Our university consortium runs sensor-glove courses and a study of soft pressure sensors in a dozen laboratories. We are tendering for a desktop robot right hand on its own stand, which copies the wearer's hand.

1. Volume and price: 200 a year. We aim at 450 euros each, without sensors and adapter, and will not fund a large tooling charge.
2. Motion: four fingers and a thumb, each driven independently. The fingers must curl round an object. The hand turns 180 degrees about a vertical wrist. A digit closes within 0.5 s; the wrist makes its half turn within 1 s.
3. Load: the four fingers hold 0.3 kg on a handle of 25 to 40 mm diameter lying across the palm, at any wrist angle. The stand must not tip.
4. Size: a footprint on the bench of 200 x 180 mm, 400 mm high with the fingers straight, and 700 g at most, since students carry it between rooms.
5. Touch: each fingertip carries our own sensor, a disc 8 mm across and 0.8 mm thick that reads up to 100 kPa. Its two-core lead is 250 mm long in a 1.2 mm jacket and must not be pulled or pinched.
6. Control: it follows the glove by radio. A digit halts when its sensor passes a set limit, and a blocked drive must not burn out.
7. Supply: our 5 V, 8 A adapters with a 5.5 x 2.5 mm barrel plug; 35 W at most. One switch cuts all drives.
8. Surroundings: dry rooms, 15 to 30 °C.
9. Repair: our technicians change a finger or a drive with hand tools and without soldering. Under public buying rules, motors and fasteners must be of sizes that several makers sell.

---

**What the hand has to hold**

The payload weighs 0.3 x 9.81 = 2.94 N. It lies across the palm, so I count on friction alone to hold it up. Because the wrist axis is vertical, the weight never loads the wrist drive, only its bearing. With a 40 mm handle the load's centre is 48 mm from that axis, a tilting moment of 0.14 N m.

**Six drives for fifteen joints**

I give each finger three joints, so that it wraps round a 25 mm handle, and the thumb two. With the wrist that makes fifteen joints. A servo in each would break the price and the 35 W. Tendons need only one motor per digit, but they also need return springs that eat into the grip, and cords that stretch.

I choose one micro servo per digit and rigid links. The knuckle turns 90 degrees, an S-shaped link folds the middle joint by another 90, and a curved link folds the tip by about 42. The links drive both ways without a spring.

Servos in the stand would have to send their motion across a wrist that turns 180 degrees. I put them in the hand instead, where a short rod reaches each finger. The finger servos' cases stand out in front of the palm plate, and a rubber pad on each makes the seat for the handle.

**Getting grip out of a 14 g servo**

The micro servo gives 0.3 N m at stall. Its horn pushes at 8 mm, and the tail of the first segment is 10.6 mm from the knuckle, so the reduction is at least 1.33. Less a tenth for friction, the knuckle gets 0.36 N m at peak and 0.12 N m continuously.

In a closed finger, 4 N on the pad asks 0.12 N m at the knuckle directly. It also puts 18 N into the S link, whose line passes 13 mm from the knuckle and adds 0.23 N m. The sum is 0.35 N m. Round a 40 mm handle the finger is less closed and the S link's lever is longer, so 4 N would ask about 0.54 N m. The continuous 0.12 N m then presses with only 0.9 N. With friction of 0.8 on the palm's rubber and only 0.25 at the finger, in case its bare acetal touches, four fingers hold 4 x 0.9 x 1.05 = 3.8 N against 2.94 N.

The horn's outer hole, at 11 mm, would give speed but no reduction worth having. The thumb's servo drives its root 1 to 1 through a parallelogram; it uses this hole, because the longer lever lowers the force in the link.

**Fingers built up in layers**

Six moulds for the plastic shapes would have to be paid for by 200 hands a year, so the price aim rules them out. The segments are laser-cut acetal: 6 mm for the first segment and fingertip, 5 mm for the plate between them. Flat plates need holes that are square and close, so these are bored after cutting.

The pivots between plates are steel binding posts with a 3 mm barrel, each pressed into one plate and running in the next on a nylon washer. The post's screw seats on the barrel's end, so no thread or preload lies in plastic.

The S link is acetal. Its middle bows 10 mm off the line between its holes, so it bends a little when a finger is knocked, and spares the gears. The curved link is 2 mm aluminium, hard anodised because it runs on steel posts. The thumb's drive link has deep bends that would bow in plastic, so it is aluminium too.

The knuckle decides how much a fingertip wobbles. Its block is milled from aluminium 6061, with fork, mounting face and bores cut in one set-up. The fork is 6.2 mm wide and the segment is faced to 6 mm, so the fit does not depend on sheet thickness.

**Palm, thumb and wrist**

The palm is one 3 mm aluminium 5052 plate with windows for four servos. Two 2 mm dowels stand out of both its faces, and locate the wrist bracket in front and the thumb bracket behind. Both brackets are 2 mm sheet, cut and folded.

A 55 g standard servo turns the hand. The payload has 0.3 x 0.048² = 0.0007 kg m² about the axis, and I allow as much again for the hand. Reaching 300 degrees/s in 0.1 s then takes 0.07 N m, against 0.3 N m continuous. I let the servo's own bearing carry the hand; a separate slewing bearing would be stiffer but costs money and height.

**A stand that stays put**

The pedestal is 3 mm plywood, laser-cut, with tabs, glue and M3 screws in T-slots. Dry rooms allow it, it needs no tooling, and it is light. Folded steel only 1 mm thick would weigh four times as much.

The foot is 164 x 146 mm. Its front rubbers are 67 mm from the centre, and the handle's centre comes no further forward than 58 mm, so the payload always stands inside the rubbers.

**Touch without broken leads**

Each sensor is bonded into a turned aluminium cup that bears its whole face. A moulded silicone pad stretches over it and presses it with a boss. The pad is the only moulded shape, so one small mould is enough.

On a finger, the lead is pressed into open grooves in the fingertip, first segment and knuckle block. Between these it is free only in one bow past the outer joints and one loop behind the knuckle. It goes in and comes out with its plug on.

The back plate is a circuit board that gathers the five leads into one six-core cable, which runs down the front of the stand. The digit servos' leads leave near the wrist axis and enter through the rear wall under a tie.

**Current and stopping**

Five servos at 1 A and one at 1.4 A stall at 6.4 A, or 32 W. The electronics take up to 0.5 A, another 2.5 W. A 7 A fuse protects the board. A servo that draws over a third of its stall current for half a second is backed off. The rear rocker switch cuts everything.

**Assembly and repair**

Fingers are stacked on the bench with their leads. Each then goes on with two screws and its drive rod, starting from the little finger, because the tail's screw is driven from the thumb side. The thumb follows as a unit, then the back plate. Plugs in the stand are reached through a hatch.

**Check against the brief**

1. Price: not costed; quotes for 200 a year must be set against the 450 euros before release. Cut sheet, coupled joints, hobby servos and the plywood stand serve it.
2. Motion: met on rated speeds. A finger servo turns 140 degrees at 450 degrees/s, 0.31 s, and the wrist's half turn takes 0.6 s; with 0.1 s more for starting and stopping, both stay inside their limits.
3. Grip: to be tested; 3.8 N is estimated against 2.94 N. A 25 mm handle must lie near the middle of the palm pads. Tipping: met for the payload at rest, and as the wrist starts or stops, provided that the controller spreads this over 0.1 s: 0.3 x 0.048 x 52 = 0.75 N at 203 mm makes 0.15 N m, against about 0.35 N m that tips the hand.
4. Size: met, with a foot of 164 x 146 mm and about 357 mm high; the thumb reaches about 130 mm from the wrist axis, so it sweeps beyond the foot. Mass: estimated at 540 g, to be weighed.
5. Touch: the sensor fits, and the lead's way of under 210 mm leaves slack in its 250 mm. But the 1 mm grooves squeeze its 1.2 mm jacket; unless a test shows that the cores bear this, the grooves must be widened. A 4 N push averages 80 kPa over its face, but up to 160 kPa under the 5.6 mm boss, so the halt limit must be set below 2.4 N. Lead life is to be tested.
6. Control: provided for, to be tested.
7. Supply: 34.5 W by the ratings, with all six servos stalled. The margin is thin, so this is to be measured.
8. Surroundings: met for dry rooms; nothing is sealed, and nothing needs to be. How warm the servos get while gripping at 30 °C is to be measured.
9. Repair: met for hand tools and no soldering, but a little finger comes off only after the back plate and its neighbours, a new servo's lead needs its plug crimped on, and the wrist servo's nuts are reached with the pedestal lifted off its foot. Common sizes: met for the servos and most screws, open for the binding posts and the thumb link's shoulder screw until several makers are found.

There are other weak spots. About 1 N against a fixed object at fingertip height tips the free-standing hand, so for such work the foot should be screwed down through its 3 mm holes. This stays open: the consortium must say whether its benches allow that, or the foot must grow wider and heavier. The wrist servo's bearing takes every sideways knock; its permitted load has to be obtained from the makers, and a slewing bearing added if it is too low. There is no brake, so with the power off only gear friction keeps the grip; I have yet to ask the buyer whether a handle may then drop.

design.py (build123d, millimetres) builds the pieces and their assembly, and ends with product, the parts list, where each made piece names the folder of its shop programs. Its other words: bodies: what moves as one, the first standing still; joins: how the copies of a body hold; joints: a tree, each at 0 in the pose drawn; flexible: thin and springy; stops: copies that meet at the end of a range; loops: pins that close a linkage; cables: drawn only; order: each copy with the way it comes from, and how far; show: about six seconds of the product at work; yearly: how many are made in a year; spec: the ratings, loads, sizes and flows of such a product; drives: what moves each axis; tools: tool points with their payload. Part 1 of 3:

FILE: design.py
"""Five-finger servo hand on a plywood pedestal: a right hand of cut plates and links, with six hobby servos."""
import math
from typing import NamedTuple

from build123d import *


# ---------------------------------------------------------------- pedestal
PLY = 3
TAB_PLAY = 0.3  # a slot is this much larger than its tab
RUBBER_D, RUBBER_H = 8, 2.2
RUBBER_AT = [(38, -67), (76, 0), (38, 67)]  # and their mirror images
FOOT_W, FOOT_D, FOOT_CORNER = 164, 146, 40
FOOT_HOLE = 3
FOOT_HOLES = [(65, -17), (76, -17), (65, -29), (76, -29), (52, -50), (41, -59), (28, -67), (7, -67), (73, 29), (60, 39), (49, 50)]  # and their mirror images
SEAMS, SEAM_W, SEAM_DEPTH = [(-58, -55, -5), (73.5, -39, 26)], 0.9, 0.3  # scored across the foot's wings: x, from y, to y
FOOT_TOP = RUBBER_H + PLY
TOWER_D = 66  # over the front and rear wall
WALL_W, SHOULDER_W, CROWN_W = 98, 63, 48
SHOULDER_H, WALL_H = 114, 125
LEAN = math.degrees(math.atan((WALL_W - SHOULDER_W) / 2 / SHOULDER_H))
WALL_TAB, WALL_TAB_X = 16, 27
VENT_W, VENT_H, VENT_PITCH, VENT_AT = 40, 4, 18, 57
SIDE_TAB, SIDE_TAB_AT, SIDE_L = 22, (35, 58), 118
DECK_W, DECK_CORNER, DECK_TAB, DECK_H = 67, (9, 13), 23, 118
DECK_TOP = FOOT_TOP + DECK_H + PLY
DECK_SCREW_X = 16.5
NUT_SEAT, NUT_PLAY, SCREW_SLOT = 4, 0.1, 10.5  # T-slots for M3 x 12 screws; a drop of glue keeps each nut in until its screw comes
TRUNK_D, TRUNK_X = 2.2, 14.5  # the sensors' six-core cable, which hangs before the front wall
TRUNK_SLOT, TRUNK_SLOT_AT = (17, 6), (15, 15)  # its plug goes through the front wall
LEAD_PORT, LEAD_PORT_AT = (18, 10), 84
TIE_W, TIE_T = 2.5, 1
TIE_AT, TIE_LOOP = 104, (10.6, PLY + 2.3)  # drawn tight over the servo leads on the rear wall
WIRE_TIE_AT, WIRE_TIE_LOOP = (28, -54), (TRUNK_D, PLY + TRUNK_D)  # and over the sensors' cable on the foot
HATCH, HATCH_AT, HATCH_CORNER = (60, 40), 34, 3  # to the plugs, the fuse and the programming header
COVER, COVER_SCREW = (80, 46), (35.5, -10)
HATCH_INSERT_D, HATCH_INSERT_FLANGE = 4, (5.5, 0.6)
SWITCH_AT, JACK_AT = (-17, 68), (17, 68)
SWITCH_CUTOUT, JACK_HOLE, JACK_FLATS = (19.2, 13), 12.2, 11.2  # for a 21 x 15 rocker and a 5.5 x 2.5 barrel socket

# ---------------------------------------------------------------- board
BOARD_W, BOARD_D, BOARD_T, BOARD_CORNER, BOARD_LIFT, BOARD_HOLE = 74, 56, 1.6, 2, 10, 3.2
BOARD_SCREWS = [(x, y) for x in (-33, 33) for y in (-23, 12)]
BOARD_TOP = FOOT_TOP + BOARD_LIFT + BOARD_T
# Keyed wire-to-board connectors without latches: pins, pitch, the header's length, width and height, height when mated, the header's wall
SERVO_PORT = (3, 2.5, 9.9, 5.75, 7, 9.8, 0.8)  # JST XH: crimped on in place of a servo's plain plug
SENSOR_PORT = (2, 2, 5.9, 4.5, 6, 8, 0.6)  # JST PH, with SPH-004T contacts for 0.5 to 0.9 mm wire
TRUNK_PORT = (6, 2, 13.9, 4.5, 6, 8, 0.6)  # JST PH
POWER_PORT = (2, 3.96, 9.8, 9.7, 9.7, 16.5, 0.6)  # JST VH
PORT_FLOOR, PORT_KEY, PORT_GRIP, CRIMP = 1.7, 1.2, 0.04, 1
PORT_HEEL, PORT_PIN = 1.6, 0.25  # behind its body, a side-entry header has two cheeks so long, and its pins turn down
# Their places on the board, in two rows behind the hatch; servos in the order index, middle, ring, little, thumb, wrist
SERVO_PORTS = [(11 * k, 23.5) for k in (1.5, 0.5, -0.5, -1.5, 2.5, -2.5)]
TRUNK_PORT_AT = (1, 5)
POWER_PORT_AT, POWER_PORT_HOLES = (-25, 3), [(-1.98, 0.35, 1.7), (1.98, 0.35, 1.7), (-3.48, 3.75, 1.45)]  # two pins and a peg

# ---------------------------------------------------------------- screws
CLEAR, PITCH = {2: 2.2, 3: 3.4}, {2: 0.4, 3: 0.5}
PAN_HEAD = {2: (4, 1.6), 3: (5.6, 2.4)}  # ISO 7045
BUTTON_HEAD = (5.7, 1.65)  # ISO 7380 M3
NUT = {2: (4, 1.6), 3: (5.5, 2.4)}  # ISO 4032
SQUARE_NUT = (4, 1.2)  # DIN 562 M2: the servo's case keeps it from turning
WASHER = (3.2, 7, 0.5)  # ISO 7089 M3, and its like in nylon

# ---------------------------------------------------------------- servos
# Length, width, over the ears, top and bottom from the ears, axis from the near end, collar, its height, gear cover, spline, its height,
# the ears' holes, a core of the lead, its height over the case's floor
MICRO = dict(long=22.8, wide=12.2, ears=32.3, up=6.8, down=15.9, axis=6.1, collar=11.6, rise=4, gear=5.6, spline=4.8, shaft=3, holes=[(8.6, 0), (-19.2, 0)], hole=2.1,
             wire=1.1, outlet=1.5)
STANDARD = dict(long=40.4, wide=20, ears=54.5, up=10, down=26.7, axis=10.1, collar=13, rise=1.6, gear=10, spline=5.9, shaft=3.8,
                holes=[(x, y) for x in (14.65, -34.85) for y in (-5, 5)], hole=4.4, wire=1.3, outlet=4)
EAR_T, FLOOR_SEAM = 2.5, 6
WINDOW_PLAY = (0.7, 0.3)  # long enough to swing a servo in, lead first
HORN_R, FINGER_CRANK, HORN_TOP, HORN_T, HORN_HUB = 11, 8, 16, 3, 6.4  # the thumb takes the horn's outer hole, the fingers its inner one
DISC_D, DISC_TOP, DISC_T, DISC_PCD = 20, 17.4, 2.5, 14  # round horn, 25-tooth spline

# ---------------------------------------------------------------- hand: x toward the thumb, y toward the back, z from the table
WRIST_Y, WRIST_TURN = -10, -33
PALM_T, PALM_FRONT = 3, -14
PALM_BACK = PALM_FRONT + PALM_T
# Outlines are corners (x, z, radius)
PALM_OUTLINE = [(-34.5, 169, 8), (-21, 150, 5), (0, 148, 8), (27, 148, 2), (27, 162, 4), (38, 180, 1.5), (57, 180, 1), (57, 183, 1), (44, 190, 5), (41, 208, 8),
                (46, 221, 8), (47.5, 233, 1), (27, 238, 1), (26, 249, 1), (2, 250, 1), (1, 241, 1), (-2, 241, 1), (-3, 245, 1), (-23, 244, 1), (-25, 235, 1), (-47.5, 230, 1)]
# The back plate is a circuit board, which gathers the sensors' leads on its outer face, away from the cranks
BACK_OUTLINE = [(-42.5, 210, 4), (-33, 166, 6), (-21, 159, 6), (10, 159, 4), (10, 186, 6), (17, 193, 6), (17, 212, 6), (9, 227.5, 4), (2, 227.5, 4), (-8, 218, 6)]
# Its headers lie flat: the base (x, z), and the mouth's direction from upright toward the thumb
SENSOR_PORTS = {"index": (12, 198, 0), "middle": (-2, 208, 0), "ring": (-14, 205, 0), "little": (-29, 192, 0), "thumb": (0, 171, 90)}
HAND_PORT_AT = (-11, 183, 90)
SPACER_D, SPACER_L, SPACER_THREAD = 5, 30, 8
POST_D = 6
LOW_SPACERS, HIGH_SPACERS, POST_AT = [(-28, 171), (-7, 171), (5, 164)], [(-37, 206), (5.5, 223)], (-15.5, 164.5)
LEAD_SLOT, LEAD_SLOT_AT = (10.8, 5.6), 14.6  # under each servo's shaft; the lead goes through with its plug on
LEAD_SLOT_ASIDE = {"index": -1.5, "middle": 0, "ring": 0, "little": 2}  # toward the thumb
PALM_PAD, PALM_PAD_AT = (20, 10, 1), -6.3  # on each finger servo's floor, from its shaft: what is grasped lies on these
SHEET_T, BEND_R = 2, 2
WRIST_BEND, WRIST_DISC_R = (-9, 23), 26
WRIST_FLANGE = [(WRIST_BEND[0], 0, 0), (WRIST_BEND[1], 0, 0), (WRIST_BEND[1], 1, 0), (27, 5, 2), (27, 13, 2), (-17, 13, 2), (-17, 4, 2), (WRIST_BEND[0], 1, 0)]
WRIST_SCREWS = [(-12, 154), (-4, 154), (4, 154)]
DOWELS, DOWEL, DOWEL_SEAT, DOWEL_HOLE = [(-8, 154), (19.5, 154)], (2, 6), 1.98, 2.1  # they stand out of both faces of the palm and locate both brackets

# Each finger: its pair of screws (x, z), its fan angle; its servo's shaft (x, z), the case's fan angle, the horn's angle under level
FINGERS = {"index": ((34.8, 223), 13.5, (29, 191), 8, 88),
           "middle": ((13.2, 236.5), 2, (12.5, 198), 2, 76),
           "ring": ((-11.8, 232), -3, (-5, 193), 4, 68),
           "little": ((-35, 219.5), -12, (-22.5, 185), -6, 58)}

# ---------------------------------------------------------------- finger: (y, z) from its pair of screws on the palm's face; x across its layers
CORE_T, MIDDLE_T, S_LINK_T, LINK_T = 6, 5, 3, 2
GAP = WASHER[2]  # between layers
OPEN_STOP, FOLDED = -2, 90  # a digit's range; pushed back, it meets a stop
KNUCKLE, ANCHOR, TAIL = (15, 6), (-5, 7), (22, -2)
MIDDLE_JOINT, HEEL, TIP_JOINT = (18.5, 46), (23.5, 25.5), (29, 88.5)
LINK_FOOT, LINK_BOW, LINK_HEAD = (13, 47), (26, 61.5), (32, 78)
LINK_W, LINK_EYE, EYE, POST_EYE, JOINT_EYE = 4.6, 3.8, 3.2, 3.8, 4.2
HEAD_HOLLOW = (22, 55, -4)
# The outlines of the two long plates are tangent to these circles (y, z, radius); a negative radius is a hollow
FIRST_WHEELS = [(*TAIL, 3.6), (87, 16, -60), (29, 47, 3.6), (28.5, 51, 2.2), HEAD_HOLLOW, (*LINK_FOOT, POST_EYE), (-6, 25, -24), (15, 14.5, -3.5), (*KNUCKLE, 4.3)]
MIDDLE_WHEELS = [(*HEEL, POST_EYE), (40, 43, -12), (25, 64, 10), (*TIP_JOINT, 5.5), (-36, 80, -60), (*MIDDLE_JOINT, JOINT_EYE)]
TIP_OUTLINE = [(26, 74, 3.5), (36, 74, 3.5), (36, 119.5, 2), (29.5, 119.5, 2), (24, 100, 20), (23.5, 88, 20)]
S_PATH, S_BENDS, S_W = [ANCHOR, (-10, 13.5), (0, 23.5), (14.5, 16.5), HEEL], [4, 8, 8], 4
PAD_AT, PAD_TILT = (28.4, 106), 16  # the middle of the sensor's seat
PAD_ENDS, PAD_W, PAD_END_W, PAD_H, PAD_SKIRT = (-11, 14.7), 11, 8, 4, 2.5  # from the sensor's middle and its seat; the pad forms the finger's end
PAD_CROWN, PAD_CORNER, PAD_EDGE = 45, 2.5, 2
TENON, TENON_UNDERCUT, PAD_RELIEF, PAD_BOSS = (-8.5, 10.5), 0.7, 0.4, 5.6  # the pad is stretched over a dovetail, and bears on the sensor with a boss
PAD_STRETCH, PAD_LIP = 0.2, 0.6  # it is drawn so far into each end of the dovetail, and hooks so far under the cup
SENSOR_D, SENSOR_T = 8, 0.8
CUP_D, CUP_T, CUP_RIM, CUP_PLAY, CUP_STEM = 9, 1, 0.3, 0.1, 4  # the sensor is bonded into a cup that bears its whole face; the stem is pressed into the fingertip
GUARD_PIN, GUARD_PIN_AT = (3, 10), (27, 71.5)  # it stands out of the middle plate, and keeps the lead's bow from the gripping side
# A sensor's jacketed lead is pressed into open grooves in the far faces, so that it goes in and comes out with its plug on
LEAD_D, GROOVE_W, GROOVE_DEPTH = 1.2, 1, 1.5
LEAD_SUNK = GROOVE_DEPTH - LEAD_D / 2
# Each groove: its corners with their radii, toward the palm; then the corners of the bays that its first and its last mouth flare into
TIP_GROOVE = [(25.6, 96.5, 0), (25.6, 82.5, 6)], [], [(20, 77, 0), (22, 70, 0), (35, 71.5, 0), (29, 75.9, 5)]
FIRST_GROOVE = [(24.1, 42, 5), (20.2, 19.2, 4), (25.3, 17.2, 4)], [(36, 50, 0), (33, 56, 0), (18, 53, 0), (21.9, 48, 6)], [(28, 11.5, 0), (31, 15, 0), (29, 19.5, 0)]
BLOCK_GROOVE = [(25.7, 3, 4), (22, 0.8, 4), (22, -4.2, 4), (25, -5.6, 1)], [(33, 0.5, 0), (33, 8, 0), (27, 8, 0)], [(26, -9, 0), (33, -9, 0), (33, -4, 0)]
# Each pivot is an M2 binding post, pressed into one plate up to its head. The next plate runs on its barrel, on a nylon washer,
# and the screw seats on the barrel's end, so that no thread and no preload lies in plastic
BARREL_D, LINK_POST_L, JOINT_POST_L, PIN_L, BARREL_THREAD = 3, 8, 10, 15, 5.5
FLAT_HEAD, PIVOT_SCREW_L = (5, 0.7), 4
PRESS_BORE, RUN_BORE, LINK_BORE, LEAD_IN = 2.97, 3.03, 3.1, 0.3
# Heads are sunk where another layer sweeps over them. A joint keeps 0.15 of end play; a link keeps 0.5, of which a thick sheet takes half
SEAT_D, JOINT_SEAT, LINK_SEAT, SCREW_SEAT = 5.3, 0.75, 1, 0.9
SHOULDER_L, SHOULDER_HEAD, SHOULDER_THREAD = 4, (5, 2), 3  # the thumb link's screw in its horn
BLOCK_SCREWS, BLOCK_LEFT, BLOCK_D, BLOCK_Z, BLOCK_THREAD = 10.5, -8, 9, (-6.5, 3.3), 6
CHEEK_T, FORK_PLAY, CHEEK_R, NOTCH_Z, NOTCH_PLAY = 3.2, 0.1, 4.5, 3.5, 0.5  # the fork and both faces of the first segment are milled
BLOCK_ARM, BLOCK_HOLLOW = (26, 5), 2.5  # how far back the arm with the lead's groove lies, and its radius; the hollow over the palm's notch
STOP_AT, STOP_RELIEF = 4.5, 35  # the tail lies on the fork's floor from so far along its edge; before that, the floor falls away at this slope
INSERT_D, INSERT_L = 3, 4  # heat-set, M2
BALL_D, BALL_L, BALL_NECK, BALL_FLANGE = 4.8, 7, 3, (4.6, 0.8)  # ball links, M2
HORN_SCREW_L = 10  # a horn's ball is held by a wafer head screw: the index finger's passes the thumb servo's ear
SOCKET_D, SOCKET_W, SOCKET_L, SOCKET_SHANK, SOCKET_THREAD, ROD_L = 7.2, 2.6, 15, 3.8, 10.6, 27
FAR = -GAP - MIDDLE_T  # the far face of the middle plate and the knuckle block

# ---------------------------------------------------------------- thumb: (x outward, y back) from its root, z up from the stub's top
THUMB_ROOT, THUMB_DROOP, THUMB_SPREAD = (56, -14, 166), 5.5, 35
THUMB_SERVO_AT, THUMB_SERVO_WAY, THUMB_CRANK = 48, 124, 79  # distance and direction of the servo's shaft; the horn's direction
THUMB_CASE_WAY, SERVO_POST_D = 133, 4
STOP_PIN, STOP_PIN_ALONG = (3, 10), 8  # it stands in the stub, beside the thumb segment's lug
THUMB_S_PATH, THUMB_S_BENDS = [(0, 0), (32, 15), (36, -19), (THUMB_SERVO_AT, 0)], [4.5, 4]
STUB_SCREWS = [(-14, 15), (-26, 14)]
STUB_GROOVE = [(-0.3, 10.2, 5), (-8.5, 18.4, 6), (-15, 20.4, 2)], [(6, 0.5, 0), (9, 4, 0), (7, 10, 0)], [(-17, 25, 0), (-22, 25, 0), (-22, 21, 0)]
STUB_BACK = [(-1, 11.5, 3.2), (-8, 18.5, 3.2), (-13.5, 20.2, 3.2)]  # its edge behind the groove
SHELF_BEND = (-43, -26)
SHELF_OUTLINE = [(SHELF_BEND[0], 0, 0), (SHELF_BEND[1], 0, 0), (SHELF_BEND[1], 1, 0), (-9, 3, 3), (-9, 16, 4), (-34, 52, 4), (SHELF_BEND[0], 52, 4)]  # from the bend
THUMB_FLANGE = [(SHELF_BEND[0], 0, 0), (SHELF_BEND[1], 0, 0), (SHELF_BEND[1], 9.5, 2), (-70, 13, 3), (-70, 4, 3), (SHELF_BEND[0], 2, 1)]  # its tail reaches the far dowel
THUMB_FLANGE_HOLES = [(-39.5, 5.5), (-31, 5.5)]
SHELF_TIE_AT, SHELF_TIE_TURN, SHELF_TIE_LOOP = (-36, 17), 40, (TRUNK_D, SHEET_T + TRUNK_D)  # the sensors' cable leaves the hand under this tie

# ---------------------------------------------------------------- leads
SENSOR_WIRE, POWER_WIRE, LEAD_BEND = 0.5, 1.8, 4  # the bend's radius is in diameters
STRIPPED = {SENSOR_PORT: 4, TRUNK_PORT: 10}  # a jacket ends so far before its plug
WRIST_LEADS_Z = 153  # the servo leads leave the hand on the wrist's axis, under the back plate
LEAD_WAYS = {"index": [(9.7, -6, 171), (8, -5, 151.5)], "middle": [(-1, -2, 172), (0, -2, 154.5)], "ring": [(-1, -6, 169), (0, -5, 151.5)],
             "little": [(-22, -5, 159), (-4, -4, 151.5)], "thumb": [(21, 15, 207), (20, 14.5, 178), (9.7, -2, 169), (8, -2, 154.5)]}
LEAD_LANES = {"index": (3.5, -0.6), "middle": (0, 0.6), "ring": (0, -0.6), "little": (-3.5, -0.6), "thumb": (3.5, 0.6)}  # beside and above the bundle's middle
LEAD_CURL = {"index": -2.5, "middle": -2.5, "ring": -2.5, "little": 1.5}  # how far a lead leans toward the thumb, in its curl before the palm
# Corners (y, z, radius) of a sensor's lead where it is free: one bow from the fingertip to the first segment or the thumb's stub, and a loop behind the knuckle
LEAD_BOW = [(25.6, 78.2, 7), (45, 61.3, 10), (24.4, 44, 7)]
THUMB_BOW = [LEAD_BOW[0], (46, 61.3, 10), (26, 44, 7)]
LEAD_LOOP = [(28.5, 15.9, 10), (43.5, 16.5, 6), (43.5, 4, 6), (27.5, 4, 8)]
# From its last groove to its plug, it stays behind the cranks
LEAD_EXIT = (27.5, -6.7, 8)
SENSOR_WAYS = {"index": [(27, 22.5, 217), (12, 23, 216)], "middle": [(7.5, 22.5, 230), (-2, 23, 227)], "ring": [(-14, 23, 224)], "little": [(-37.5, 23, 212.5), (-29, 23, 210)],
               "thumb": [(35.5, 8.2, 167), (23, 22, 166), (16, 23, 171)]}

UP = (Align.CENTER, Align.CENTER, Align.MIN)
DOWN = (Align.CENTER, Align.CENTER, Align.MAX)


def polar(r, angle):
    return (r * math.cos(math.radians(angle)), r * math.sin(math.radians(angle)))


def seen_from(origin, points):
    """The points, or wheels, measured from another origin."""
    return [(p[0] - origin[0], p[1] - origin[1], *p[2:]) for p in points]


def spot(frame, *point):
    return (frame * Pos(*point)).position


def mirrored(points):
    return [(side * x, y) for x, y in points for side in (-1, 1)]


# ---------------------------------------------------------------- frames
FLIP = Rot(180, 0, 0)
LAYER = Plane.YZ.location  # a plate of a finger: drawn in (y, z), thick along x
HAND = Pos(0, WRIST_Y, 0) * Rot(0, 0, WRIST_TURN)
FACE_FRONT, FACE_BACK = Rot(90, 0, 0), Rot(-90, 0, 0)
WRIST_SERVO = Pos(0, WRIST_Y, DECK_TOP) * Rot(0, 0, -90)
WRIST_BRACKET = Pos(0, PALM_FRONT + BEND_R, DECK_TOP + DISC_TOP)
THUMB_BASE = Pos(*THUMB_ROOT) * Rot(0, THUMB_DROOP, 0)
THUMB_BRACKET = THUMB_BASE * Pos(0, PALM_BACK - THUMB_ROOT[1] + SHEET_T + BEND_R, -CORE_T - SHEET_T)
THUMB_FINGER = Rot(0, 0, -THUMB_SPREAD) * Rot(0, 90, 0) * Pos(0, -MIDDLE_JOINT[0], -MIDDLE_JOINT[1])
THUMB_S_Z = -FAR + GAP
THUMB_SHAFT = polar(THUMB_SERVO_AT, THUMB_SERVO_WAY)
THUMB_SERVO = Pos(*THUMB_SHAFT, THUMB_S_Z - GAP + HORN_TOP - HORN_T) * Rot(0, 0, THUMB_CASE_WAY + 180) * FLIP
SERVO_POST_L = THUMB_SERVO.position.Z - EAR_T + CORE_T
THUMB_SCREWS = [(p.X, p.Z) for p in (spot(THUMB_BRACKET, x, 0, -BEND_R - s) for x, s in THUMB_FLANGE_HOLES)]
THUMB_LUG = tuple(spot(THUMB_FINGER.inverse(), *polar(HORN_R, THUMB_CRANK), 0))[1:]
STUB_LINK = tuple(spot(THUMB_FINGER, 0, *LINK_FOOT))[:2]
STOP_PIN_AT = tuple(spot(Rot(0, 0, THUMB_CRANK - OPEN_STOP), STOP_PIN_ALONG, JOINT_EYE + STOP_PIN[0] / 2))[:2]
SERVO_POSTS = [tuple(spot(THUMB_SERVO, *hole, 0))[:2] for hole in MICRO["holes"]]
SHELF_ORIGIN = (0, (THUMB_BASE.inverse() * THUMB_BRACKET).position.Y)
BLOCK_TAPS = [Pos(side * BLOCK_SCREWS / 2, PALM_T, 0) * FACE_FRONT for side in (-1, 1)]
BLOCK_RIGHT = CORE_T + FORK_PLAY + CHEEK_T
SENSOR_SEAT = Pos(*seen_from(TIP_JOINT, [PAD_AT])[0]) * Rot(0, 0, 90 - PAD_TILT)  # in the fingertip's outline
CUP_SEAT = SENSOR_SEAT * Pos(0, -CUP_T, CORE_T / 2) * FACE_BACK  # the mouth of the stem's hole, with z outward
DISC_HOLES = [polar(DISC_PCD / 2, 45 + 90 * k) for k in range(4)]


class Bore(NamedTuple):
    """A hole through a plate. It has a lead-in on the entry side (1: top, -1: underside), and a head's seat so deep in the top or, if negative, the underside."""
    at: tuple
    d: float
    entry: int = 0
    seat: float = 0


def post_bore(at, side, seat=LINK_SEAT):
    return Bore(at, PRESS_BORE, side, side * seat)


def joint_bore(at, side):
    return Bore(at, RUN_BORE, -side, side * SCREW_SEAT)


def bores_from(origin, *bores):
    return [bore._replace(at=seen_from(origin, [bore.at])[0]) for bore in bores]


def middle_bores(drive):
    return bores_from(MIDDLE_JOINT, post_bore(MIDDLE_JOINT, -1, JOINT_SEAT), post_bore(TIP_JOINT, -1, JOINT_SEAT), post_bore(drive, 1), Bore(GUARD_PIN_AT, PRESS_BORE, 1))


FIRST_BORES = bores_from(KNUCKLE, Bore(KNUCKLE, RUN_BORE, 1), joint_bore(MIDDLE_JOINT, 1), post_bore(LINK_FOOT, -1), Bore(TAIL, INSERT_D))
TIP_BORES = bores_from(TIP_JOINT, joint_bore(TIP_JOINT, 1), post_bore(LINK_HEAD, -1))
STUB_BORES = [joint_bore((0, 0), -1), post_bore(STUB_LINK, 1), *[Bore(at, PRESS_BORE, 1) for at in (STOP_PIN_AT, *STUB_SCREWS)]]


# ---------------------------------------------------------------- outlines
def rounded(corners):
    """A polygon through (x, y, radius), anticlockwise."""
    with BuildSketch() as sketch:
        Polygon(*[c[:2] for c in corners], align=None)
        for x, y, radius in corners:
            if radius:
                fillet(sketch.vertices().sort_by_distance((x, y, 0))[0], radius)
    return sketch.sketch


def belt(wheels):
    """The outline of a belt laid anticlockwise round wheels (x, y, radius); one of negative radius presses it in from outside."""
    spans = []
    for (ax, ay, ar), (bx, by, br) in zip(wheels, wheels[1:] + wheels[:1]):
        out = Vector(polar(1, math.degrees(math.atan2(by - ay, bx - ax) - math.acos((ar - br) / math.hypot(bx - ax, by - ay)))))
        spans.append((Vector(ax, ay) + out * ar, Vector(bx, by) + out * br))
    with BuildSketch() as sketch:
        with BuildLine():
            for (start, end), (onward, _) in zip(spans, spans[1:] + spans[:1]):
                Line(start, end)
                TangentArc(end, onward, tangent=end - start)
        make_face()
    return sketch.sketch


def link_outline(path, width, eye):
    """A band along a path, blended into an eye at each end."""
    with BuildSketch() as sketch:
        add(Face(Wire(path.edges()).offset_2d(width / 2)))
        with Locations(path @ 0, path @ 1):
            Circle(eye)
        fillet([v for v in sketch.vertices() if any(abs((Vector(v) - path @ end).length - eye) < 1e-4 and abs(path.distance_to(v) - width / 2) < 1e-4 for end in (0, 1))], 1.5)
    return sketch.sketch


def servo_window(servo):
    with BuildSketch() as sketch:
        with Locations((servo["axis"] - servo["long"] / 2, 0)):
            RectangleRounded(servo["long"] + WINDOW_PLAY[0], servo["wide"] + WINDOW_PLAY[1], 0.5)
    return sketch.sketch


def t_slot():
    """From an edge at y = 0 inward: the way of an M3 screw, and the pocket of its nut."""
    with BuildSketch() as sketch:
        Rectangle(CLEAR[3], SCREW_SLOT, align=(Align.CENTER, Align.MIN))
        with Locations((0, NUT_SEAT)):
            Rectangle(NUT[3][0] + NUT_PLAY, NUT[3][1] + TAB_PLAY, align=(Align.CENTER, Align.MIN))
    return sketch.sketch


def tie_slots(loop):
    """The two slots that a cable tie is threaded through."""
    with BuildSketch() as sketch:
        with GridLocations(loop[0] + TIE_T + 1.2, 0, 2, 1):
            RectangleRounded(TIE_T + 1.4, TIE_W + 1, 0.3)
    return sketch.sketch


def bored(bores, thickness):
    for at, d, entry, seat in bores:
        faces = {1: Pos(*at, thickness), -1: Pos(*at) * FLIP}
        plain_holes([at], d)
        if seat:
            with Locations(faces[1 if seat > 0 else -1]):
                Hole(SEAT_D / 2, abs(seat))
        if entry:
            with Locations(faces[entry] * Pos(0, 0, -max(entry * seat, 0))):
                Cone(d / 2, d / 2 + LEAD_IN, LEAD_IN, align=DOWN, mode=Mode.SUBTRACT)


def lead_channel(groove, origin=(0, 0)):
    """The plan of a lead's groove, with the bays at its mouths."""
    corners, first_bay, last_bay = (seen_from(origin, points) for points in groove)
    points = [Vector(corner[:2]) for corner in corners]
    across = [(b - a).normalized().cross(Vector(0, 0, 1)) for a, b in zip(points, points[1:])]
    flanks = {GROOVE_W / 2: [], -GROOVE_W / 2: []}
    for point, corner, before, after in zip(points, corners, across[:1] + across, across + across[-1:]):
        bend = 0 if before is after else math.copysign(1, before.cross(after).Z)
        for off, flank in flanks.items():
            at = point + (before + after) * off / (1 + before.dot(after))
            flank.append((at.X, at.Y, corner[2] + bend * off))
    right, left = flanks.values()
    return rounded(right + last_bay + left[::-1] + first_bay)


def plain_holes(points, d):
    with Locations(*points):
        Hole(d / 2)


# ---------------------------------------------------------------- pedestal
def make_foot():
    with BuildPart() as foot:
        with BuildSketch() as plan:
            Rectangle(FOOT_W, FOOT_D)
            chamfer(plan.vertices(), FOOT_CORNER)
            fillet(plan.vertices(), 3)
            for y in (-(TOWER_D - PLY) / 2, (TOWER_D - PLY) / 2):
                with Locations(*mirrored([(WALL_TAB_X, y)])):
                    Rectangle(WALL_TAB + TAB_PLAY, PLY + TAB_PLAY, mode=Mode.SUBTRACT)
                with Locations((0, y)):
                    Circle(CLEAR[3] / 2, mode=Mode.SUBTRACT)
            with Locations(WIRE_TIE_AT):
                add(tie_slots(WIRE_TIE_LOOP), mode=Mode.SUBTRACT)
        extrude(amount=PLY)
        plain_holes(mirrored(FOOT_HOLES), FOOT_HOLE)
        plain_holes(BOARD_SCREWS, CLEAR[3])
        for x, start, end in SEAMS:
            with Locations((x, (start + end) / 2, PLY)):
                Box(SEAM_W, end - start, SEAM_DEPTH, align=DOWN, mode=Mode.SUBTRACT)
    return foot.part


def wall_outline():
    """What the front and the rear wall share; y = 0 stands on the foot."""
    half = [(WALL_W / 2, 0, 0), (SHOULDER_W / 2, SHOULDER_H, 3), (CROWN_W / 2, WALL_H, 2)]
    with BuildSketch() as sketch:
        add(rounded(half + [(-x, y, r) for x, y, r in reversed(half)]))
        with Locations(*mirrored([(WALL_TAB_X, -PLY / 2)])):
            Rectangle(WALL_TAB, PLY)
        add(t_slot(), mode=Mode.SUBTRACT)
        for side in (-1, 1):
            with Locations((side * SIDE_TAB_AT[0], SIDE_TAB_AT[1])):
                Rectangle(PLY + TAB_PLAY, SIDE_TAB + TAB_PLAY, rotation=side * LEAN, mode=Mode.SUBTRACT)
        with Locations((0, DECK_H + PLY / 2)):
            Rectangle(DECK_TAB + TAB_PLAY, PLY + TAB_PLAY, mode=Mode.SUBTRACT)
            with GridLocations(2 * DECK_SCREW_X, 0, 2, 1):
                Circle(CLEAR[3] / 2, mode=Mode.SUBTRACT)
    return sketch.sketch


def make_front_wall():
    with BuildPart() as wall:
        with BuildSketch():
            add(wall_outline())
            with Locations((0, VENT_AT)):
                with GridLocations(0, VENT_PITCH, 1, 3):
                    RectangleRounded(VENT_W, VENT_H, 1.2, mode=Mode.SUBTRACT)
            with Locations(TRUNK_SLOT_AT):
                RectangleRounded(*TRUNK_SLOT, 1.5, mode=Mode.SUBTRACT)
        extrude(amount=PLY)
    return wall.part


def make_rear_wall():
    with BuildPart() as wall:
        with BuildSketch():
            add(wall_outline())
            with Locations((0, LEAD_PORT_AT)):
                SlotOverall(*LEAD_PORT, mode=Mode.SUBTRACT)
            with Locations((0, TIE_AT)):
                add(tie_slots(TIE_LOOP), mode=Mode.SUBTRACT)
            with Locations((0, HATCH_AT)):
                RectangleRounded(*HATCH, HATCH_CORNER, mode=Mode.SUBTRACT)
                with Locations(*mirrored([COVER_SCREW])):
                    Circle(HATCH_INSERT_D / 2, mode=Mode.SUBTRACT)
            with Locations(SWITCH_AT):
                Rectangle(*SWITCH_CUTOUT, mode=Mode.SUBTRACT)
        extrude(amount=PLY)
        with BuildSketch():
            with Locations(JACK_AT):
                Circle(JACK_HOLE / 2)
                Rectangle(2 * JACK_HOLE, JACK_FLATS, mode=Mode.INTERSECT)
        extrude(amount=PLY, mode=Mode.SUBTRACT)
    return wall.part


def make_hatch_cover():
    with BuildPart() as cover:
        with BuildSketch():
            RectangleRounded(*COVER, HATCH_CORNER)
        extrude(amount=PLY)
        plain_holes(mirrored([COVER_SCREW]), CLEAR[3])
    return cover.part


def make_side_wall():
    with BuildPart() as wall:
        with BuildSketch():
            with Locations((0, SIDE_L / 2 - SIDE_TAB_AT[1] - 0.3)):
                Rectangle(TOWER_D - 2 * PLY, SIDE_L)
            Rectangle(TOWER_D, SIDE_TAB)
        extrude(amount=PLY)
    return wall.part


def make_top_plate():
    deep = TOWER_D / 2 - PLY
    half = [(DECK_W / 2 - DECK_CORNER[0], -deep, 0), (DECK_W / 2, DECK_CORNER[1] - deep, 2), (DECK_W / 2, deep - DECK_CORNER[1], 2), (DECK_W / 2 - DECK_CORNER[0], deep, 0)]
    servo = Pos(0, WRIST_Y) * Rot(0, 0, -90)
    with BuildPart() as plate:
        with BuildSketch():
            add(rounded(half + [(-x, y, r) for x, y, r in reversed(half)]))
            Rectangle(DECK_TAB, TOWER_D)
            with Locations(*[Rot(0, 0, turn) * Pos(x, -deep) for turn in (0, 180) for x in (-DECK_SCREW_X, DECK_SCREW_X)]):
                add(t_slot(), mode=Mode.SUBTRACT)
            with Locations(servo):
                add(servo_window(STANDARD), mode=Mode.SUBTRACT)
                with Locations(*STANDARD["holes"]):
                    Circle(CLEAR[3] / 2, mode=Mode.SUBTRACT)
        extrude(amount=PLY)
    return plate.part


def make_controller_board():
    # The parts, the tracks and the holes for the small headers' pins are in the board's layout
    with BuildPart() as board:
        with BuildSketch():
            RectangleRounded(BOARD_W, BOARD_D, BOARD_CORNER)
        extrude(amount=BOARD_T)
        plain_holes(BOARD_SCREWS, BOARD_HOLE)
        for x, y, d in POWER_PORT_HOLES:
            plain_holes([(POWER_PORT_AT[0] + x, POWER_PORT_AT[1] + y)], d)
    return board.part


# ---------------------------------------------------------------- palm
def make_palm_plate():
    notch = (FAR - NOTCH_PLAY, CORE_T + FORK_PLAY + NOTCH_PLAY)
    with BuildPart() as plate:
        with BuildSketch():
            add(rounded(PALM_OUTLINE))
            for name, (screws, fan, shaft, lean, _) in FINGERS.items():
                with Locations(Pos(*screws) * Rot(0, 0, -fan)):
                    with Locations((notch[0], NOTCH_Z)):  # the finger folds through it
                        RectangleRounded(notch[1] - notch[0], 14, 0.5, align=Align.MIN, mode=Mode.SUBTRACT)
                    with GridLocations(BLOCK_SCREWS, 0, 2, 1):
                        Circle(CLEAR[2] / 2, mode=Mode.SUBTRACT)
                with Locations(Pos(*shaft) * Rot(0, 0, -90 - lean)):
                    add(servo_window(MICRO), mode=Mode.SUBTRACT)
                    with Locations((MICRO["axis"] - MICRO["long"] / 2, 0)):  # the ears' screws lie in the ends of one slot: no thin web is left to burn away
                        SlotCenterToCenter(math.dist(*MICRO["holes"]), CLEAR[2], mode=Mode.SUBTRACT)
                    with Locations((LEAD_SLOT_AT, LEAD_SLOT_ASIDE[name])):
                        RectangleRounded(*LEAD_SLOT, 0.8, rotation=90, mode=Mode.SUBTRACT)
        extrude(amount=PALM_T)
        plain_holes(LOW_SPACERS + HIGH_SPACERS, CLEAR[2])
        plain_holes(THUMB_SCREWS, CLEAR[2] + 0.2)
        plain_holes(WRIST_SCREWS, 2)
        plain_holes(DOWELS, DOWEL_SEAT)
        plain_holes([POST_AT], CLEAR[3])
    return plate.part


def from_behind(points):
    """Places (x, z) on the hand, as they lie on the back plate's outer face."""
    return [(-p[0], *p[1:]) for p in points]


def make_back_plate():
    # The tracks and the holes for the headers' pins are in the board's layout
    with BuildPart() as plate:
        with BuildSketch():
            add(rounded(from_behind(BACK_OUTLINE[::-1])))
        extrude(amount=BOARD_T)
        plain_holes(from_behind(LOW_SPACERS + HIGH_SPACERS), CLEAR[2])
        plain_holes(from_behind([POST_AT]), BOARD_HOLE)
    return plate.part


def bracket(base, flange, span, way):
    """Sheet on z = 0 behind y = 0, with a flange bent up (way 1) or down (-1) over span; the flange is drawn from the end of the bend."""
    centre = SHEET_T + BEND_R if way > 0 else -BEND_R
    with BuildPart() as sheet:
        extrude(base, SHEET_T, dir=(0, 0, 1))
        with BuildSketch(Plane.YZ.offset(span[0])):
            with Locations((0, centre)):
                Circle(BEND_R + SHEET_T)
                Circle(BEND_R, mode=Mode.SUBTRACT)
                Rectangle(10, 10, align=(Align.MAX, Align.MAX if way > 0 else Align.MIN), mode=Mode.INTERSECT)
        extrude(amount=span[1] - span[0])
        extrude(Plane((0, -BEND_R, centre), (1, 0, 0), (0, -way, 0)) * flange, SHEET_T, dir=(0, -1, 0))
    return sheet.part


def wrist_disc():
    edge = PALM_FRONT + BEND_R
    with BuildSketch() as sketch:
        with BuildLine():
            Line((WRIST_BEND[0], 0), (WRIST_BEND[1], 0))
            rim = ThreePointArc((WRIST_BEND[1], 0), (WRIST_DISC_R, -edge), (WRIST_BEND[0], math.sqrt(WRIST_DISC_R**2 - WRIST_BEND[0] ** 2) - edge))
            Line(rim @ 1, (WRIST_BEND[0], 0))
        make_face()
        fillet(sketch.vertices().sort_by(Axis.Y)[-1], 4)
        with Locations((0, -edge)):
            Circle(3.2, mode=Mode.SUBTRACT)  # pilot: the head of the horn's screw
            with Locations(*DISC_HOLES):
                Circle(CLEAR[3] / 2, mode=Mode.SUBTRACT)
    return sketch.sketch


def on_wrist_flange(points):
    return seen_from((0, WRIST_BRACKET.position.Z + SHEET_T + BEND_R), points)


def wrist_flange():
    with BuildSketch() as sketch:
        add(rounded(WRIST_FLANGE))
        with Locations(*on_wrist_flange(WRIST_SCREWS + THUMB_SCREWS)):
            Circle(CLEAR[2] / 2 + 0.1, mode=Mode.SUBTRACT)
        with Locations(*on_wrist_flange(DOWELS)):
            Circle(DOWEL_HOLE / 2, mode=Mode.SUBTRACT)
    return sketch.sketch


def make_wrist_bracket():
    return bracket(wrist_disc(), wrist_flange(), WRIST_BEND, 1)


def thumb_shelf():
    with BuildSketch() as sketch:
        add(rounded(SHELF_OUTLINE))
        with Locations(*seen_from(SHELF_ORIGIN, SERVO_POSTS)):
            Circle(CLEAR[2] / 2, mode=Mode.SUBTRACT)
        with Locations(*seen_from(SHELF_ORIGIN, STUB_SCREWS)):
            Circle(LINK_BORE / 2, mode=Mode.SUBTRACT)
        with Locations(Pos(*seen_from(SHELF_ORIGIN, [SHELF_TIE_AT])[0]) * Rot(0, 0, SHELF_TIE_TURN)):
            add(tie_slots(SHELF_TIE_LOOP), mode=Mode.SUBTRACT)
    return sketch.sketch


def on_thumb_flange(points):
    return [(p.X, -BEND_R - p.Z) for p in (spot(THUMB_BRACKET.inverse(), x, 0, z) for x, z in points)]


def thumb_flange():
    with BuildSketch() as sketch:
        add(rounded(THUMB_FLANGE))
        with Locations(*THUMB_FLANGE_HOLES):
            Circle(1, mode=Mode.SUBTRACT)
        with Locations(*on_thumb_flange(DOWELS)):
            Circle(DOWEL_HOLE / 2, mode=Mode.SUBTRACT)
        with Locations(*on_thumb_flange(WRIST_SCREWS)):  # room for these screws' tips
            Circle(CLEAR[2] / 2 + 0.1, mode=Mode.SUBTRACT)
    return sketch.sketch


def make_thumb_bracket():
    return bracket(thumb_shelf(), thumb_flange(), SHELF_BEND, -1)


# ---------------------------------------------------------------- fingers
def first_outline():
    return belt(seen_from(KNUCKLE, FIRST_WHEELS))


def block_far_outline():
    """The far cheek reaches through the palm to the S link, and back to the lead's groove."""
    low, top = BLOCK_Z[0], KNUCKLE[1] + CHEEK_R
    return belt([(PALM_T + 0.5, low + 0.5, 0.5), (BLOCK_ARM[0], low + BLOCK_ARM[1], BLOCK_ARM[1]), (*KNUCKLE, CHEEK_R), (1, top, 2), (*ANCHOR, POST_EYE),
                 (PALM_T - BLOCK_HOLLOW, NOTCH_Z, -BLOCK_HOLLOW)])


def block_near_outline():
    low, top = BLOCK_Z[0], KNUCKLE[1] + CHEEK_R
    return belt([(PALM_T + 0.5, low + 0.5, 0.5), (KNUCKLE[0] - 0.5, low + 1.5, 1.5), (*KNUCKLE, CHEEK_R), (PALM_T + 2, top - 2, 2)])


def block_boss():
    """What stands out of the far cheek, round the left screw."""
    with BuildSketch() as sketch:
        with Locations((PALM_T, BLOCK_Z[0])):
            RectangleRounded(BLOCK_D, BLOCK_Z[1] - BLOCK_Z[0], 0.5, align=Align.MIN)
    return sketch.sketch


def fork_plan():
    """The room between the cheeks. Its floor ends in the open stop, which the edge of the first segment's tail lies on."""
    edge = (Pos(*KNUCKLE) * Rot(0, 0, OPEN_STOP) * first_outline()).edges().filter_by(GeomType.LINE).sort_by(Axis.Y)[0]
    start, end = edge.vertices().sort_by(Axis.X)
    down = (Vector(end) - Vector(start)).normalized()
    stop, beyond = Vector(start) + down * STOP_AT, Vector(start) + down * 20
    brow = stop.X - (BLOCK_Z[1] - stop.Y) / math.tan(math.radians(STOP_RELIEF))
    return rounded([(0, BLOCK_Z[1], 0), (brow, BLOCK_Z[1], 0), (stop.X, stop.Y, 0), (beyond.X, beyond.Y, 0), (beyond.X, 20, 0), (0, 20, 0)])


def make_knuckle_block():
    with BuildPart() as block:
        extrude(Plane.YZ.offset(FAR) * block_far_outline(), MIDDLE_T, dir=(1, 0, 0))
        extrude(Plane.YZ.offset(-GAP) * block_near_outline(), BLOCK_RIGHT + GAP, dir=(1, 0, 0))
        extrude(Plane.YZ.offset(BLOCK_LEFT) * block_boss(), FAR - BLOCK_LEFT, dir=(1, 0, 0))
        extrude(Plane.YZ.offset(-FORK_PLAY) * fork_plan(), CORE_T + 2 * FORK_PLAY, dir=(1, 0, 0), mode=Mode.SUBTRACT)
        extrude(Plane.YZ.offset(FAR) * lead_channel(BLOCK_GROOVE), GROOVE_DEPTH, dir=(1, 0, 0), mode=Mode.SUBTRACT)
        with Locations(Pos(-GAP, *ANCHOR) * LAYER):
            Hole(SEAT_D / 2, LINK_SEAT)
        with Locations(Pos(BLOCK_RIGHT, *KNUCKLE) * LAYER, Pos(-GAP - LINK_SEAT, *ANCHOR) * LAYER):
            Hole(PRESS_BORE / 2)
            Cone(PRESS_BORE / 2, PRESS_BORE / 2 + LEAD_IN, LEAD_IN, align=DOWN, mode=Mode.SUBTRACT)
        with Locations(*BLOCK_TAPS):
            Hole(1, BLOCK_THREAD)
            Hole((2 - PITCH[2]) / 2, BLOCK_THREAD + 1)
    return block.part


def make_first_segment():
    with BuildPart() as segment:
        extrude(first_outline(), CORE_T, dir=(0, 0, 1))
        extrude(lead_channel(FIRST_GROOVE, KNUCKLE), GROOVE_DEPTH, dir=(0, 0, 1), mode=Mode.SUBTRACT)
        bored(FIRST_BORES, CORE_T)
    return segment.part


def middle_piece(wheels, drive):
    with BuildPart() as plate:
        extrude(belt(seen_from(MIDDLE_JOINT, wheels)), MIDDLE_T, dir=(0, 0, 1))
        bored(middle_bores(drive), MIDDLE_T)
    return plate.part


def make_middle_segment():
    return middle_piece(MIDDLE_WHEELS, HEEL)


def make_thumb_segment():
    return middle_piece([(*THUMB_LUG, JOINT_EYE), (32.5, 89.5, 4), (27.5, 89.5, 4), (-36, 80, -60), (*MIDDLE_JOINT, JOINT_EYE)], THUMB_LUG)


def tenon(root_r=0, lip_r=0, less=0):
    """The corners of the dovetail that carries the sensor's cup, along the finger and out of the sensor's seat."""
    start, end = TENON[0] + less, TENON[1] - less
    return [(start + TENON_UNDERCUT, -PAD_SKIRT, root_r), (start, -CUP_T, lip_r), (end, -CUP_T, lip_r), (end - TENON_UNDERCUT, -PAD_SKIRT, root_r)]


def tip_outline():
    start, end = PAD_ENDS[0] - 0.2, PAD_ENDS[1] + 2
    with BuildSketch() as sketch:
        add(rounded(seen_from(TIP_JOINT, TIP_OUTLINE)))
        with Locations(SENSOR_SEAT):  # room for the pad
            add(rounded([(start, -PAD_SKIRT, 0.3), *tenon(0.3, 0.3), (end, -PAD_SKIRT, 0), (end, PAD_H, 0), (start, PAD_H, 0)]), mode=Mode.SUBTRACT)
    return sketch.sketch


def make_fingertip():
    with BuildPart() as tip:
        extrude(tip_outline(), CORE_T, dir=(0, 0, 1))
        extrude(lead_channel(TIP_GROOVE, TIP_JOINT), GROOVE_DEPTH, dir=(0, 0, 1), mode=Mode.SUBTRACT)
        bored(TIP_BORES, CORE_T)
        with Locations(CUP_SEAT):
            Hole(PRESS_BORE / 2)
            Cone(PRESS_BORE / 2, PRESS_BORE / 2 + LEAD_IN, LEAD_IN, align=DOWN, mode=Mode.SUBTRACT)
    return tip.part


def make_sensor_cup():
    with BuildPart() as cup:
        with Locations((0, 0, -CUP_T)):
            Cylinder(CUP_D / 2, CUP_T + CUP_RIM, align=UP)
            Cylinder(BARREL_D / 2, CUP_STEM, align=DOWN)
        chamfer(cup.edges().sort_by(Axis.Z)[0], LEAD_IN)
        Cylinder((SENSOR_D + CUP_PLAY) / 2, CUP_RIM, align=UP, mode=Mode.SUBTRACT)
    return cup.part


def stub_outline():
    return belt([(0, 0, 4.5), *STUB_BACK, (*STUB_SCREWS[1], 4), (-19, 0, -6), (*STUB_LINK, POST_EYE)])


def make_thumb_stub():
    with BuildPart() as stub:
        extrude(stub_outline(), CORE_T, dir=(0, 0, 1))
        extrude(Plane.XY.offset(CORE_T) * lead_channel(STUB_GROOVE), GROOVE_DEPTH, dir=(0, 0, -1), mode=Mode.SUBTRACT)
        bored(STUB_BORES, CORE_T)
    return stub.part


def link(path, width, eye, thickness, entry):
    with BuildPart() as plate:
        extrude(link_outline(path, width, eye), thickness, dir=(0, 0, 1))
        bored([Bore(tuple(path @ end)[:2], LINK_BORE, entry) for end in (0, 1)], thickness)
    return plate.part


def make_curved_link():
    return link(ThreePointArc(*seen_from(LINK_FOOT, [LINK_FOOT, LINK_BOW, LINK_HEAD])), LINK_W, LINK_EYE, LINK_T, -1)


def make_s_link():
    return link(FilletPolyline(*seen_from(ANCHOR, S_PATH), radius=S_BENDS), S_W, EYE, S_LINK_T, 1)


def make_thumb_link():
    return link(FilletPolyline(*THUMB_S_PATH, radius=THUMB_S_BENDS), S_W, EYE, S_LINK_T, -1)


def pad_hollow():
    """The room in the pad for the dovetail, the cup, the sensor and its lead. Its roof stands clear of the sensor, but for the boss."""
    corners = tenon(less=PAD_STRETCH)
    with BuildPart() as hollow:
        with BuildSketch(Plane.YZ):
            add(rounded([*corners[:1:-1], *[(x, y + PAD_RELIEF, 0) for x, y, _ in corners[2:0:-1]], *corners[1::-1]]))
        extrude(amount=CORE_T / 2, both=True)
        with Locations((0, 0, -PAD_SKIRT)):
            Cylinder(CUP_D / 2 - PAD_LIP, PAD_SKIRT, align=UP)
        with Locations((0, 0, -CUP_T)):
            Cylinder(CUP_D / 2, CUP_T + CUP_RIM, align=UP)
        Cylinder(SENSOR_D / 2 + CUP_PLAY, SENSOR_T + PAD_RELIEF, align=UP)
        with Locations((0, 0, SENSOR_T)):
            Cylinder(PAD_BOSS / 2, PAD_RELIEF, align=UP, mode=Mode.SUBTRACT)
        with Locations((LEAD_SUNK - CORE_T / 2, PAD_ENDS[0], -PAD_SKIRT)):
            Box(LEAD_D, -PAD_ENDS[0] - PAD_BOSS / 2, PAD_SKIRT + SENSOR_T, align=(Align.CENTER, Align.MIN, Align.MIN))
    return hollow.part


def make_finger_pad():
    side = [(PAD_END_W / 2, PAD_ENDS[0], PAD_CORNER), (PAD_W / 2, 0, PAD_CROWN), (PAD_END_W / 2, PAD_ENDS[1], PAD_CORNER)]
    with BuildPart() as pad:
        with BuildSketch(Plane.XY.offset(-PAD_SKIRT)):
            add(rounded(side + [(-x, y, r) for x, y, r in reversed(side)]))
        extrude(amount=PAD_SKIRT + PAD_H + 1)
        with Locations((0, 0, PAD_H - PAD_CROWN)):
            Cylinder(PAD_CROWN, 2 * PAD_W, rotation=(0, 90, 0), mode=Mode.INTERSECT)
        fillet(pad.faces().sort_by(Axis.Z)[-1].edges(), PAD_EDGE)
        add(pad_hollow(), mode=Mode.SUBTRACT)
    return pad.part

# ---------------------------------------------------------------- bought parts
def make_pressure_sensor():
    with BuildPart() as sensor:
        Cylinder(SENSOR_D / 2, SENSOR_T, align=UP)
    return sensor.part


def make_palm_pad():
    with BuildPart() as pad:
        with BuildSketch():
            RectangleRounded(*PALM_PAD[:2], 1)
        extrude(amount=PALM_PAD[2])
    return pad.part


def make_servo_case(s):
    mid = s["axis"] - s["long"] / 2
    with BuildPart() as case:
        with Locations((mid, 0, -s["down"])):
            Box(s["long"], s["wide"], s["up"] + s["down"], align=UP)
        fillet(case.edges().filter_by(Axis.Z), s["wide"] / 20)
        for z in (s["up"] / 2, FLOOR_SEAM - s["down"]):  # seams of lid and floor
            with BuildSketch(Plane.XY.offset(z)):
                with Locations((mid, 0)):
                    Rectangle(s["long"] + 1, s["wide"] + 1)
                    Rectangle(s["long"] - 0.5, s["wide"] - 0.5, mode=Mode.SUBTRACT)
            extrude(amount=0.25, mode=Mode.SUBTRACT)
        with BuildSketch():
            with Locations((mid, 0)):
                RectangleRounded(s["ears"], s["wide"], 1)
            with Locations(*s["holes"]):
                Circle(s["hole"] / 2, mode=Mode.SUBTRACT)
        extrude(amount=EAR_T)
        with Locations((0, 0, s["up"])):
            Cylinder(s["collar"] / 2, s["rise"], align=UP)
            with Locations((-s["collar"] / 2 - 0.15 * s["gear"], 0)):
                Cylinder(s["gear"] / 2, s["rise"], align=UP)
        with Locations((0, 0, s["up"] + s["rise"])):
            Cylinder(s["spline"] / 2 + 0.05, 2, align=DOWN, mode=Mode.SUBTRACT)
        with Locations((s["axis"], 0, s["outlet"] - s["down"])):
            Box(3.6, 3 * s["wire"] + 1.6, 3.2, mode=Mode.SUBTRACT)  # where the lead comes out
    return case.part


def make_servo_output(s):
    with BuildPart() as output:
        with Locations((0, 0, s["up"] + s["rise"] - 2)):
            Cylinder(s["spline"] / 2, s["shaft"] + 2, align=UP)
    return output.part


def make_finger_horn():
    seat = MICRO["up"] + MICRO["rise"]
    with BuildPart() as horn:
        extrude(Plane.XY.offset(HORN_TOP) * belt([(0, 0, HORN_HUB / 2), (HORN_R, 0, 2.2)]), HORN_T, dir=(0, 0, -1))
        with Locations((0, 0, seat + 0.5)):
            Cylinder(HORN_HUB / 2, HORN_TOP - seat - 0.5, align=UP)
        with Locations((0, 0, HORN_TOP)):
            Cylinder(1.8, 1, align=UP)  # the horn's screw
        with Locations((0, 0, seat)):
            Cylinder(MICRO["spline"] / 2, MICRO["shaft"], align=UP, mode=Mode.SUBTRACT)
        plain_holes([(FINGER_CRANK, 0), (HORN_R, 0)], 2)
    return horn.part


def make_wrist_horn():
    seat = STANDARD["up"] + STANDARD["rise"]
    with BuildPart() as horn:
        with Locations((0, 0, seat + 0.5)):
            Cylinder(4.5, DISC_TOP - seat - 0.5, align=UP)
        with Locations((0, 0, DISC_TOP)):
            Cylinder(DISC_D / 2, DISC_T, align=DOWN)
            Cylinder(3, 2, align=UP)  # the horn's screw
        with Locations((0, 0, seat)):
            Cylinder(STANDARD["spline"] / 2, STANDARD["shaft"], align=UP, mode=Mode.SUBTRACT)
        plain_holes(DISC_HOLES, 3)
    return horn.part


def make_link_ball():
    with BuildPart() as ball:
        Sphere(BALL_D / 2)
        Cylinder(BALL_NECK / 2, BALL_L)
        with Locations((0, 0, -BALL_L / 2)):
            Cylinder(BALL_FLANGE[0] / 2, BALL_FLANGE[1], align=UP)
        Hole(1.02)
    return ball.part


def make_link_socket():
    with BuildPart() as socket:
        Cylinder(SOCKET_D / 2, SOCKET_W)
        with Locations(Pos(SOCKET_L, 0, 0) * Rot(0, 90, 0)):
            Cylinder(SOCKET_SHANK / 2, SOCKET_L - SOCKET_D / 2 + 0.4, align=DOWN)
            Cylinder(1, SOCKET_THREAD, align=DOWN, mode=Mode.SUBTRACT)
        Sphere(BALL_D / 2 + 0.03, mode=Mode.SUBTRACT)
    return socket.part


def make_drive_rod():
    with BuildPart() as rod:
        Cylinder(1, ROD_L, align=DOWN)
    return rod.part


def make_insert():
    with BuildPart() as insert:
        Cylinder(INSERT_D / 2, INSERT_L, align=DOWN)
        Hole(1)
    return insert.part


def make_hatch_insert():
    with BuildPart() as insert:
        Cylinder(HATCH_INSERT_D / 2 + 0.03, PLY, align=UP)  # its knurl bites deeper into the wood
        Cylinder(HATCH_INSERT_FLANGE[0] / 2, HATCH_INSERT_FLANGE[1], align=DOWN)
        Hole(1.5)
    return insert.part


def make_pan_screw(d, length):
    across, high = PAN_HEAD[d]
    with BuildPart() as screw:
        Cylinder(across / 2, high, align=UP)
        fillet(screw.edges().group_by(Axis.Z)[-1], high / 2)
        Cylinder(d / 2, length, align=DOWN)
        with Locations((0, 0, high)):
            for turn in (0, 90):
                Box(d, d / 4, high / 2, rotation=(0, 0, turn), align=DOWN, mode=Mode.SUBTRACT)
    return screw.part


def flat_head():
    Cylinder(FLAT_HEAD[0] / 2, FLAT_HEAD[1], align=UP)
    with Locations((0, 0, FLAT_HEAD[1])):
        for turn in (0, 90):
            Box(2, 0.5, FLAT_HEAD[1] - 0.1, rotation=(0, 0, turn), align=DOWN, mode=Mode.SUBTRACT)


def make_binding_post(length):
    with BuildPart() as post:
        Cylinder(BARREL_D / 2, length, align=DOWN)
        chamfer(post.edges().sort_by(Axis.Z)[0], 0.1)
        flat_head()
        with Locations(Pos(0, 0, -length) * FLIP):
            Hole(1, BARREL_THREAD)
    return post.part


def make_wafer_screw(length):
    with BuildPart() as screw:
        Cylinder(1, length, align=DOWN)
        flat_head()
    return screw.part


def make_crank_screw():
    with BuildPart() as screw:
        Cylinder(SHOULDER_HEAD[0] / 2, SHOULDER_HEAD[1], align=UP)
        Cylinder(BARREL_D / 2, SHOULDER_L, align=DOWN)
        Cylinder(1, SHOULDER_L + SHOULDER_THREAD, align=DOWN)
        with BuildSketch(Plane.XY.offset(SHOULDER_HEAD[1])):
            RegularPolygon(1, 6, major_radius=False)
        extrude(amount=-1.2, mode=Mode.SUBTRACT)
    return screw.part


def make_dowel(d, length):
    with BuildPart() as dowel:
        Cylinder(d / 2, length, align=UP)
        chamfer(dowel.edges().filter_by(GeomType.CIRCLE), d / 10)
    return dowel.part


def make_standoff(d, length):
    with BuildPart() as post:
        Cylinder(d / 2, length, align=UP)
        chamfer(post.edges().filter_by(GeomType.CIRCLE), LEAD_IN)
        with Locations(Pos(0, 0, length), FLIP):
            Hole(1, SPACER_THREAD)
    return post.part


def make_button_screw(length):
    across, high = BUTTON_HEAD
    with BuildPart() as screw:
        with BuildSketch(Plane.XZ):
            with BuildLine():
                Polyline((1.3, high), (0, high), (0, -length), (1.5, -length), (1.5, 0), (across / 2, 0), (across / 2, 0.3))
                RadiusArc((across / 2, 0.3), (1.3, high), -3)
            make_face()
        revolve(axis=Axis.Z)
        with BuildSketch(Plane.XY.offset(high)):
            RegularPolygon(1, 6, major_radius=False)
        extrude(amount=-1.1, mode=Mode.SUBTRACT)
    return screw.part


def make_nut(d, high=None):
    with BuildPart() as nut:
        with BuildSketch():
            RegularPolygon(NUT[d][0] / 2, 6, major_radius=False, rotation=30)
            Circle(d / 2, mode=Mode.SUBTRACT)
        extrude(amount=high or NUT[d][1])
    return nut.part


def make_square_nut():
    with BuildPart() as nut:
        Box(SQUARE_NUT[0], *SQUARE_NUT, align=UP)
        Hole(1)
    return nut.part


def make_ring(bore, outside, high):
    with BuildPart() as ring:
        Cylinder(outside / 2, high, align=UP)
        Hole(bore / 2)
    return ring.part


def make_rubber_foot():
    with BuildPart() as foot:
        Cone(RUBBER_D / 2 - 0.5, RUBBER_D / 2, RUBBER_H, align=DOWN)
        fillet(foot.edges().group_by(Axis.Z)[0], 0.7)
    return foot.part


def make_power_switch():
    wide, high = SWITCH_CUTOUT[0] - 0.2, SWITCH_CUTOUT[1] - 0.2
    with BuildPart() as switch:
        Box(21, 15, 2, align=UP)
        Box(wide, high, 11, align=DOWN)
        with BuildSketch(Plane.XZ):
            Polygon((-8, 2), (8, 2), (8, 5), (0, 3.2), (-8, 2.6), align=None)  # rocker
        extrude(amount=5, both=True)
        with BuildSketch(Plane.XZ):
            Polygon((-wide / 2, -10), (wide / 2, -10), (wide / 2 + 0.6, -PLY), (-wide / 2 - 0.6, -PLY), align=None)  # sprung wings
        extrude(amount=2.5, both=True)
        with Locations((-3.5, 0, -11), (3.5, 0, -11)):
            Box(0.8, 4.8, 6, align=DOWN)
    return switch.part


def make_power_socket():
    with BuildPart() as socket:
        Cylinder(6, 14, align=DOWN)
        Box(12, 11, 28, mode=Mode.INTERSECT)  # two flats keep it from turning
        Cylinder(6.9, 2, align=UP)
        with Locations((0, 0, 2)):
            Cylinder(3.15, 10, align=DOWN, mode=Mode.SUBTRACT)
        with Locations((0, 0, -8)):
            Cylinder(1.2, 9, align=UP)
        with Locations((0, 0, -14), (0, -4, -14)):
            Box(2.2, 0.4, 4.5, align=DOWN)
    return socket.part


def make_socket_nut():
    with BuildPart() as nut:
        with BuildSketch():
            RegularPolygon(7, 6, major_radius=False)
            Circle(6, mode=Mode.SUBTRACT)
        extrude(amount=-4.3)
    return nut.part


def contact_holes(port):
    with GridLocations(port[1], 0, port[0], 1):
        Hole(port[1] / 4)


def make_header(port):
    _, _, long, wide, high, _, wall = port
    with BuildPart() as header:
        Box(long, wide, high, align=UP)
        with Locations((0, 0, PORT_FLOOR)):
            Box(long - 2 * wall, wide - 2 * wall, high, align=UP, mode=Mode.SUBTRACT)
            Box(PORT_KEY, wide, high, align=(Align.CENTER, Align.MIN, Align.MIN), mode=Mode.SUBTRACT)
        contact_holes(port)
    return header.part


def make_side_header(port):
    _, _, long, wide, _, _, wall = port
    with BuildPart() as header:
        add(make_header(port))
        with GridLocations(long - wall, 0, 2, 1):
            Box(wall, wide, PORT_HEEL, align=DOWN)
    return header.part
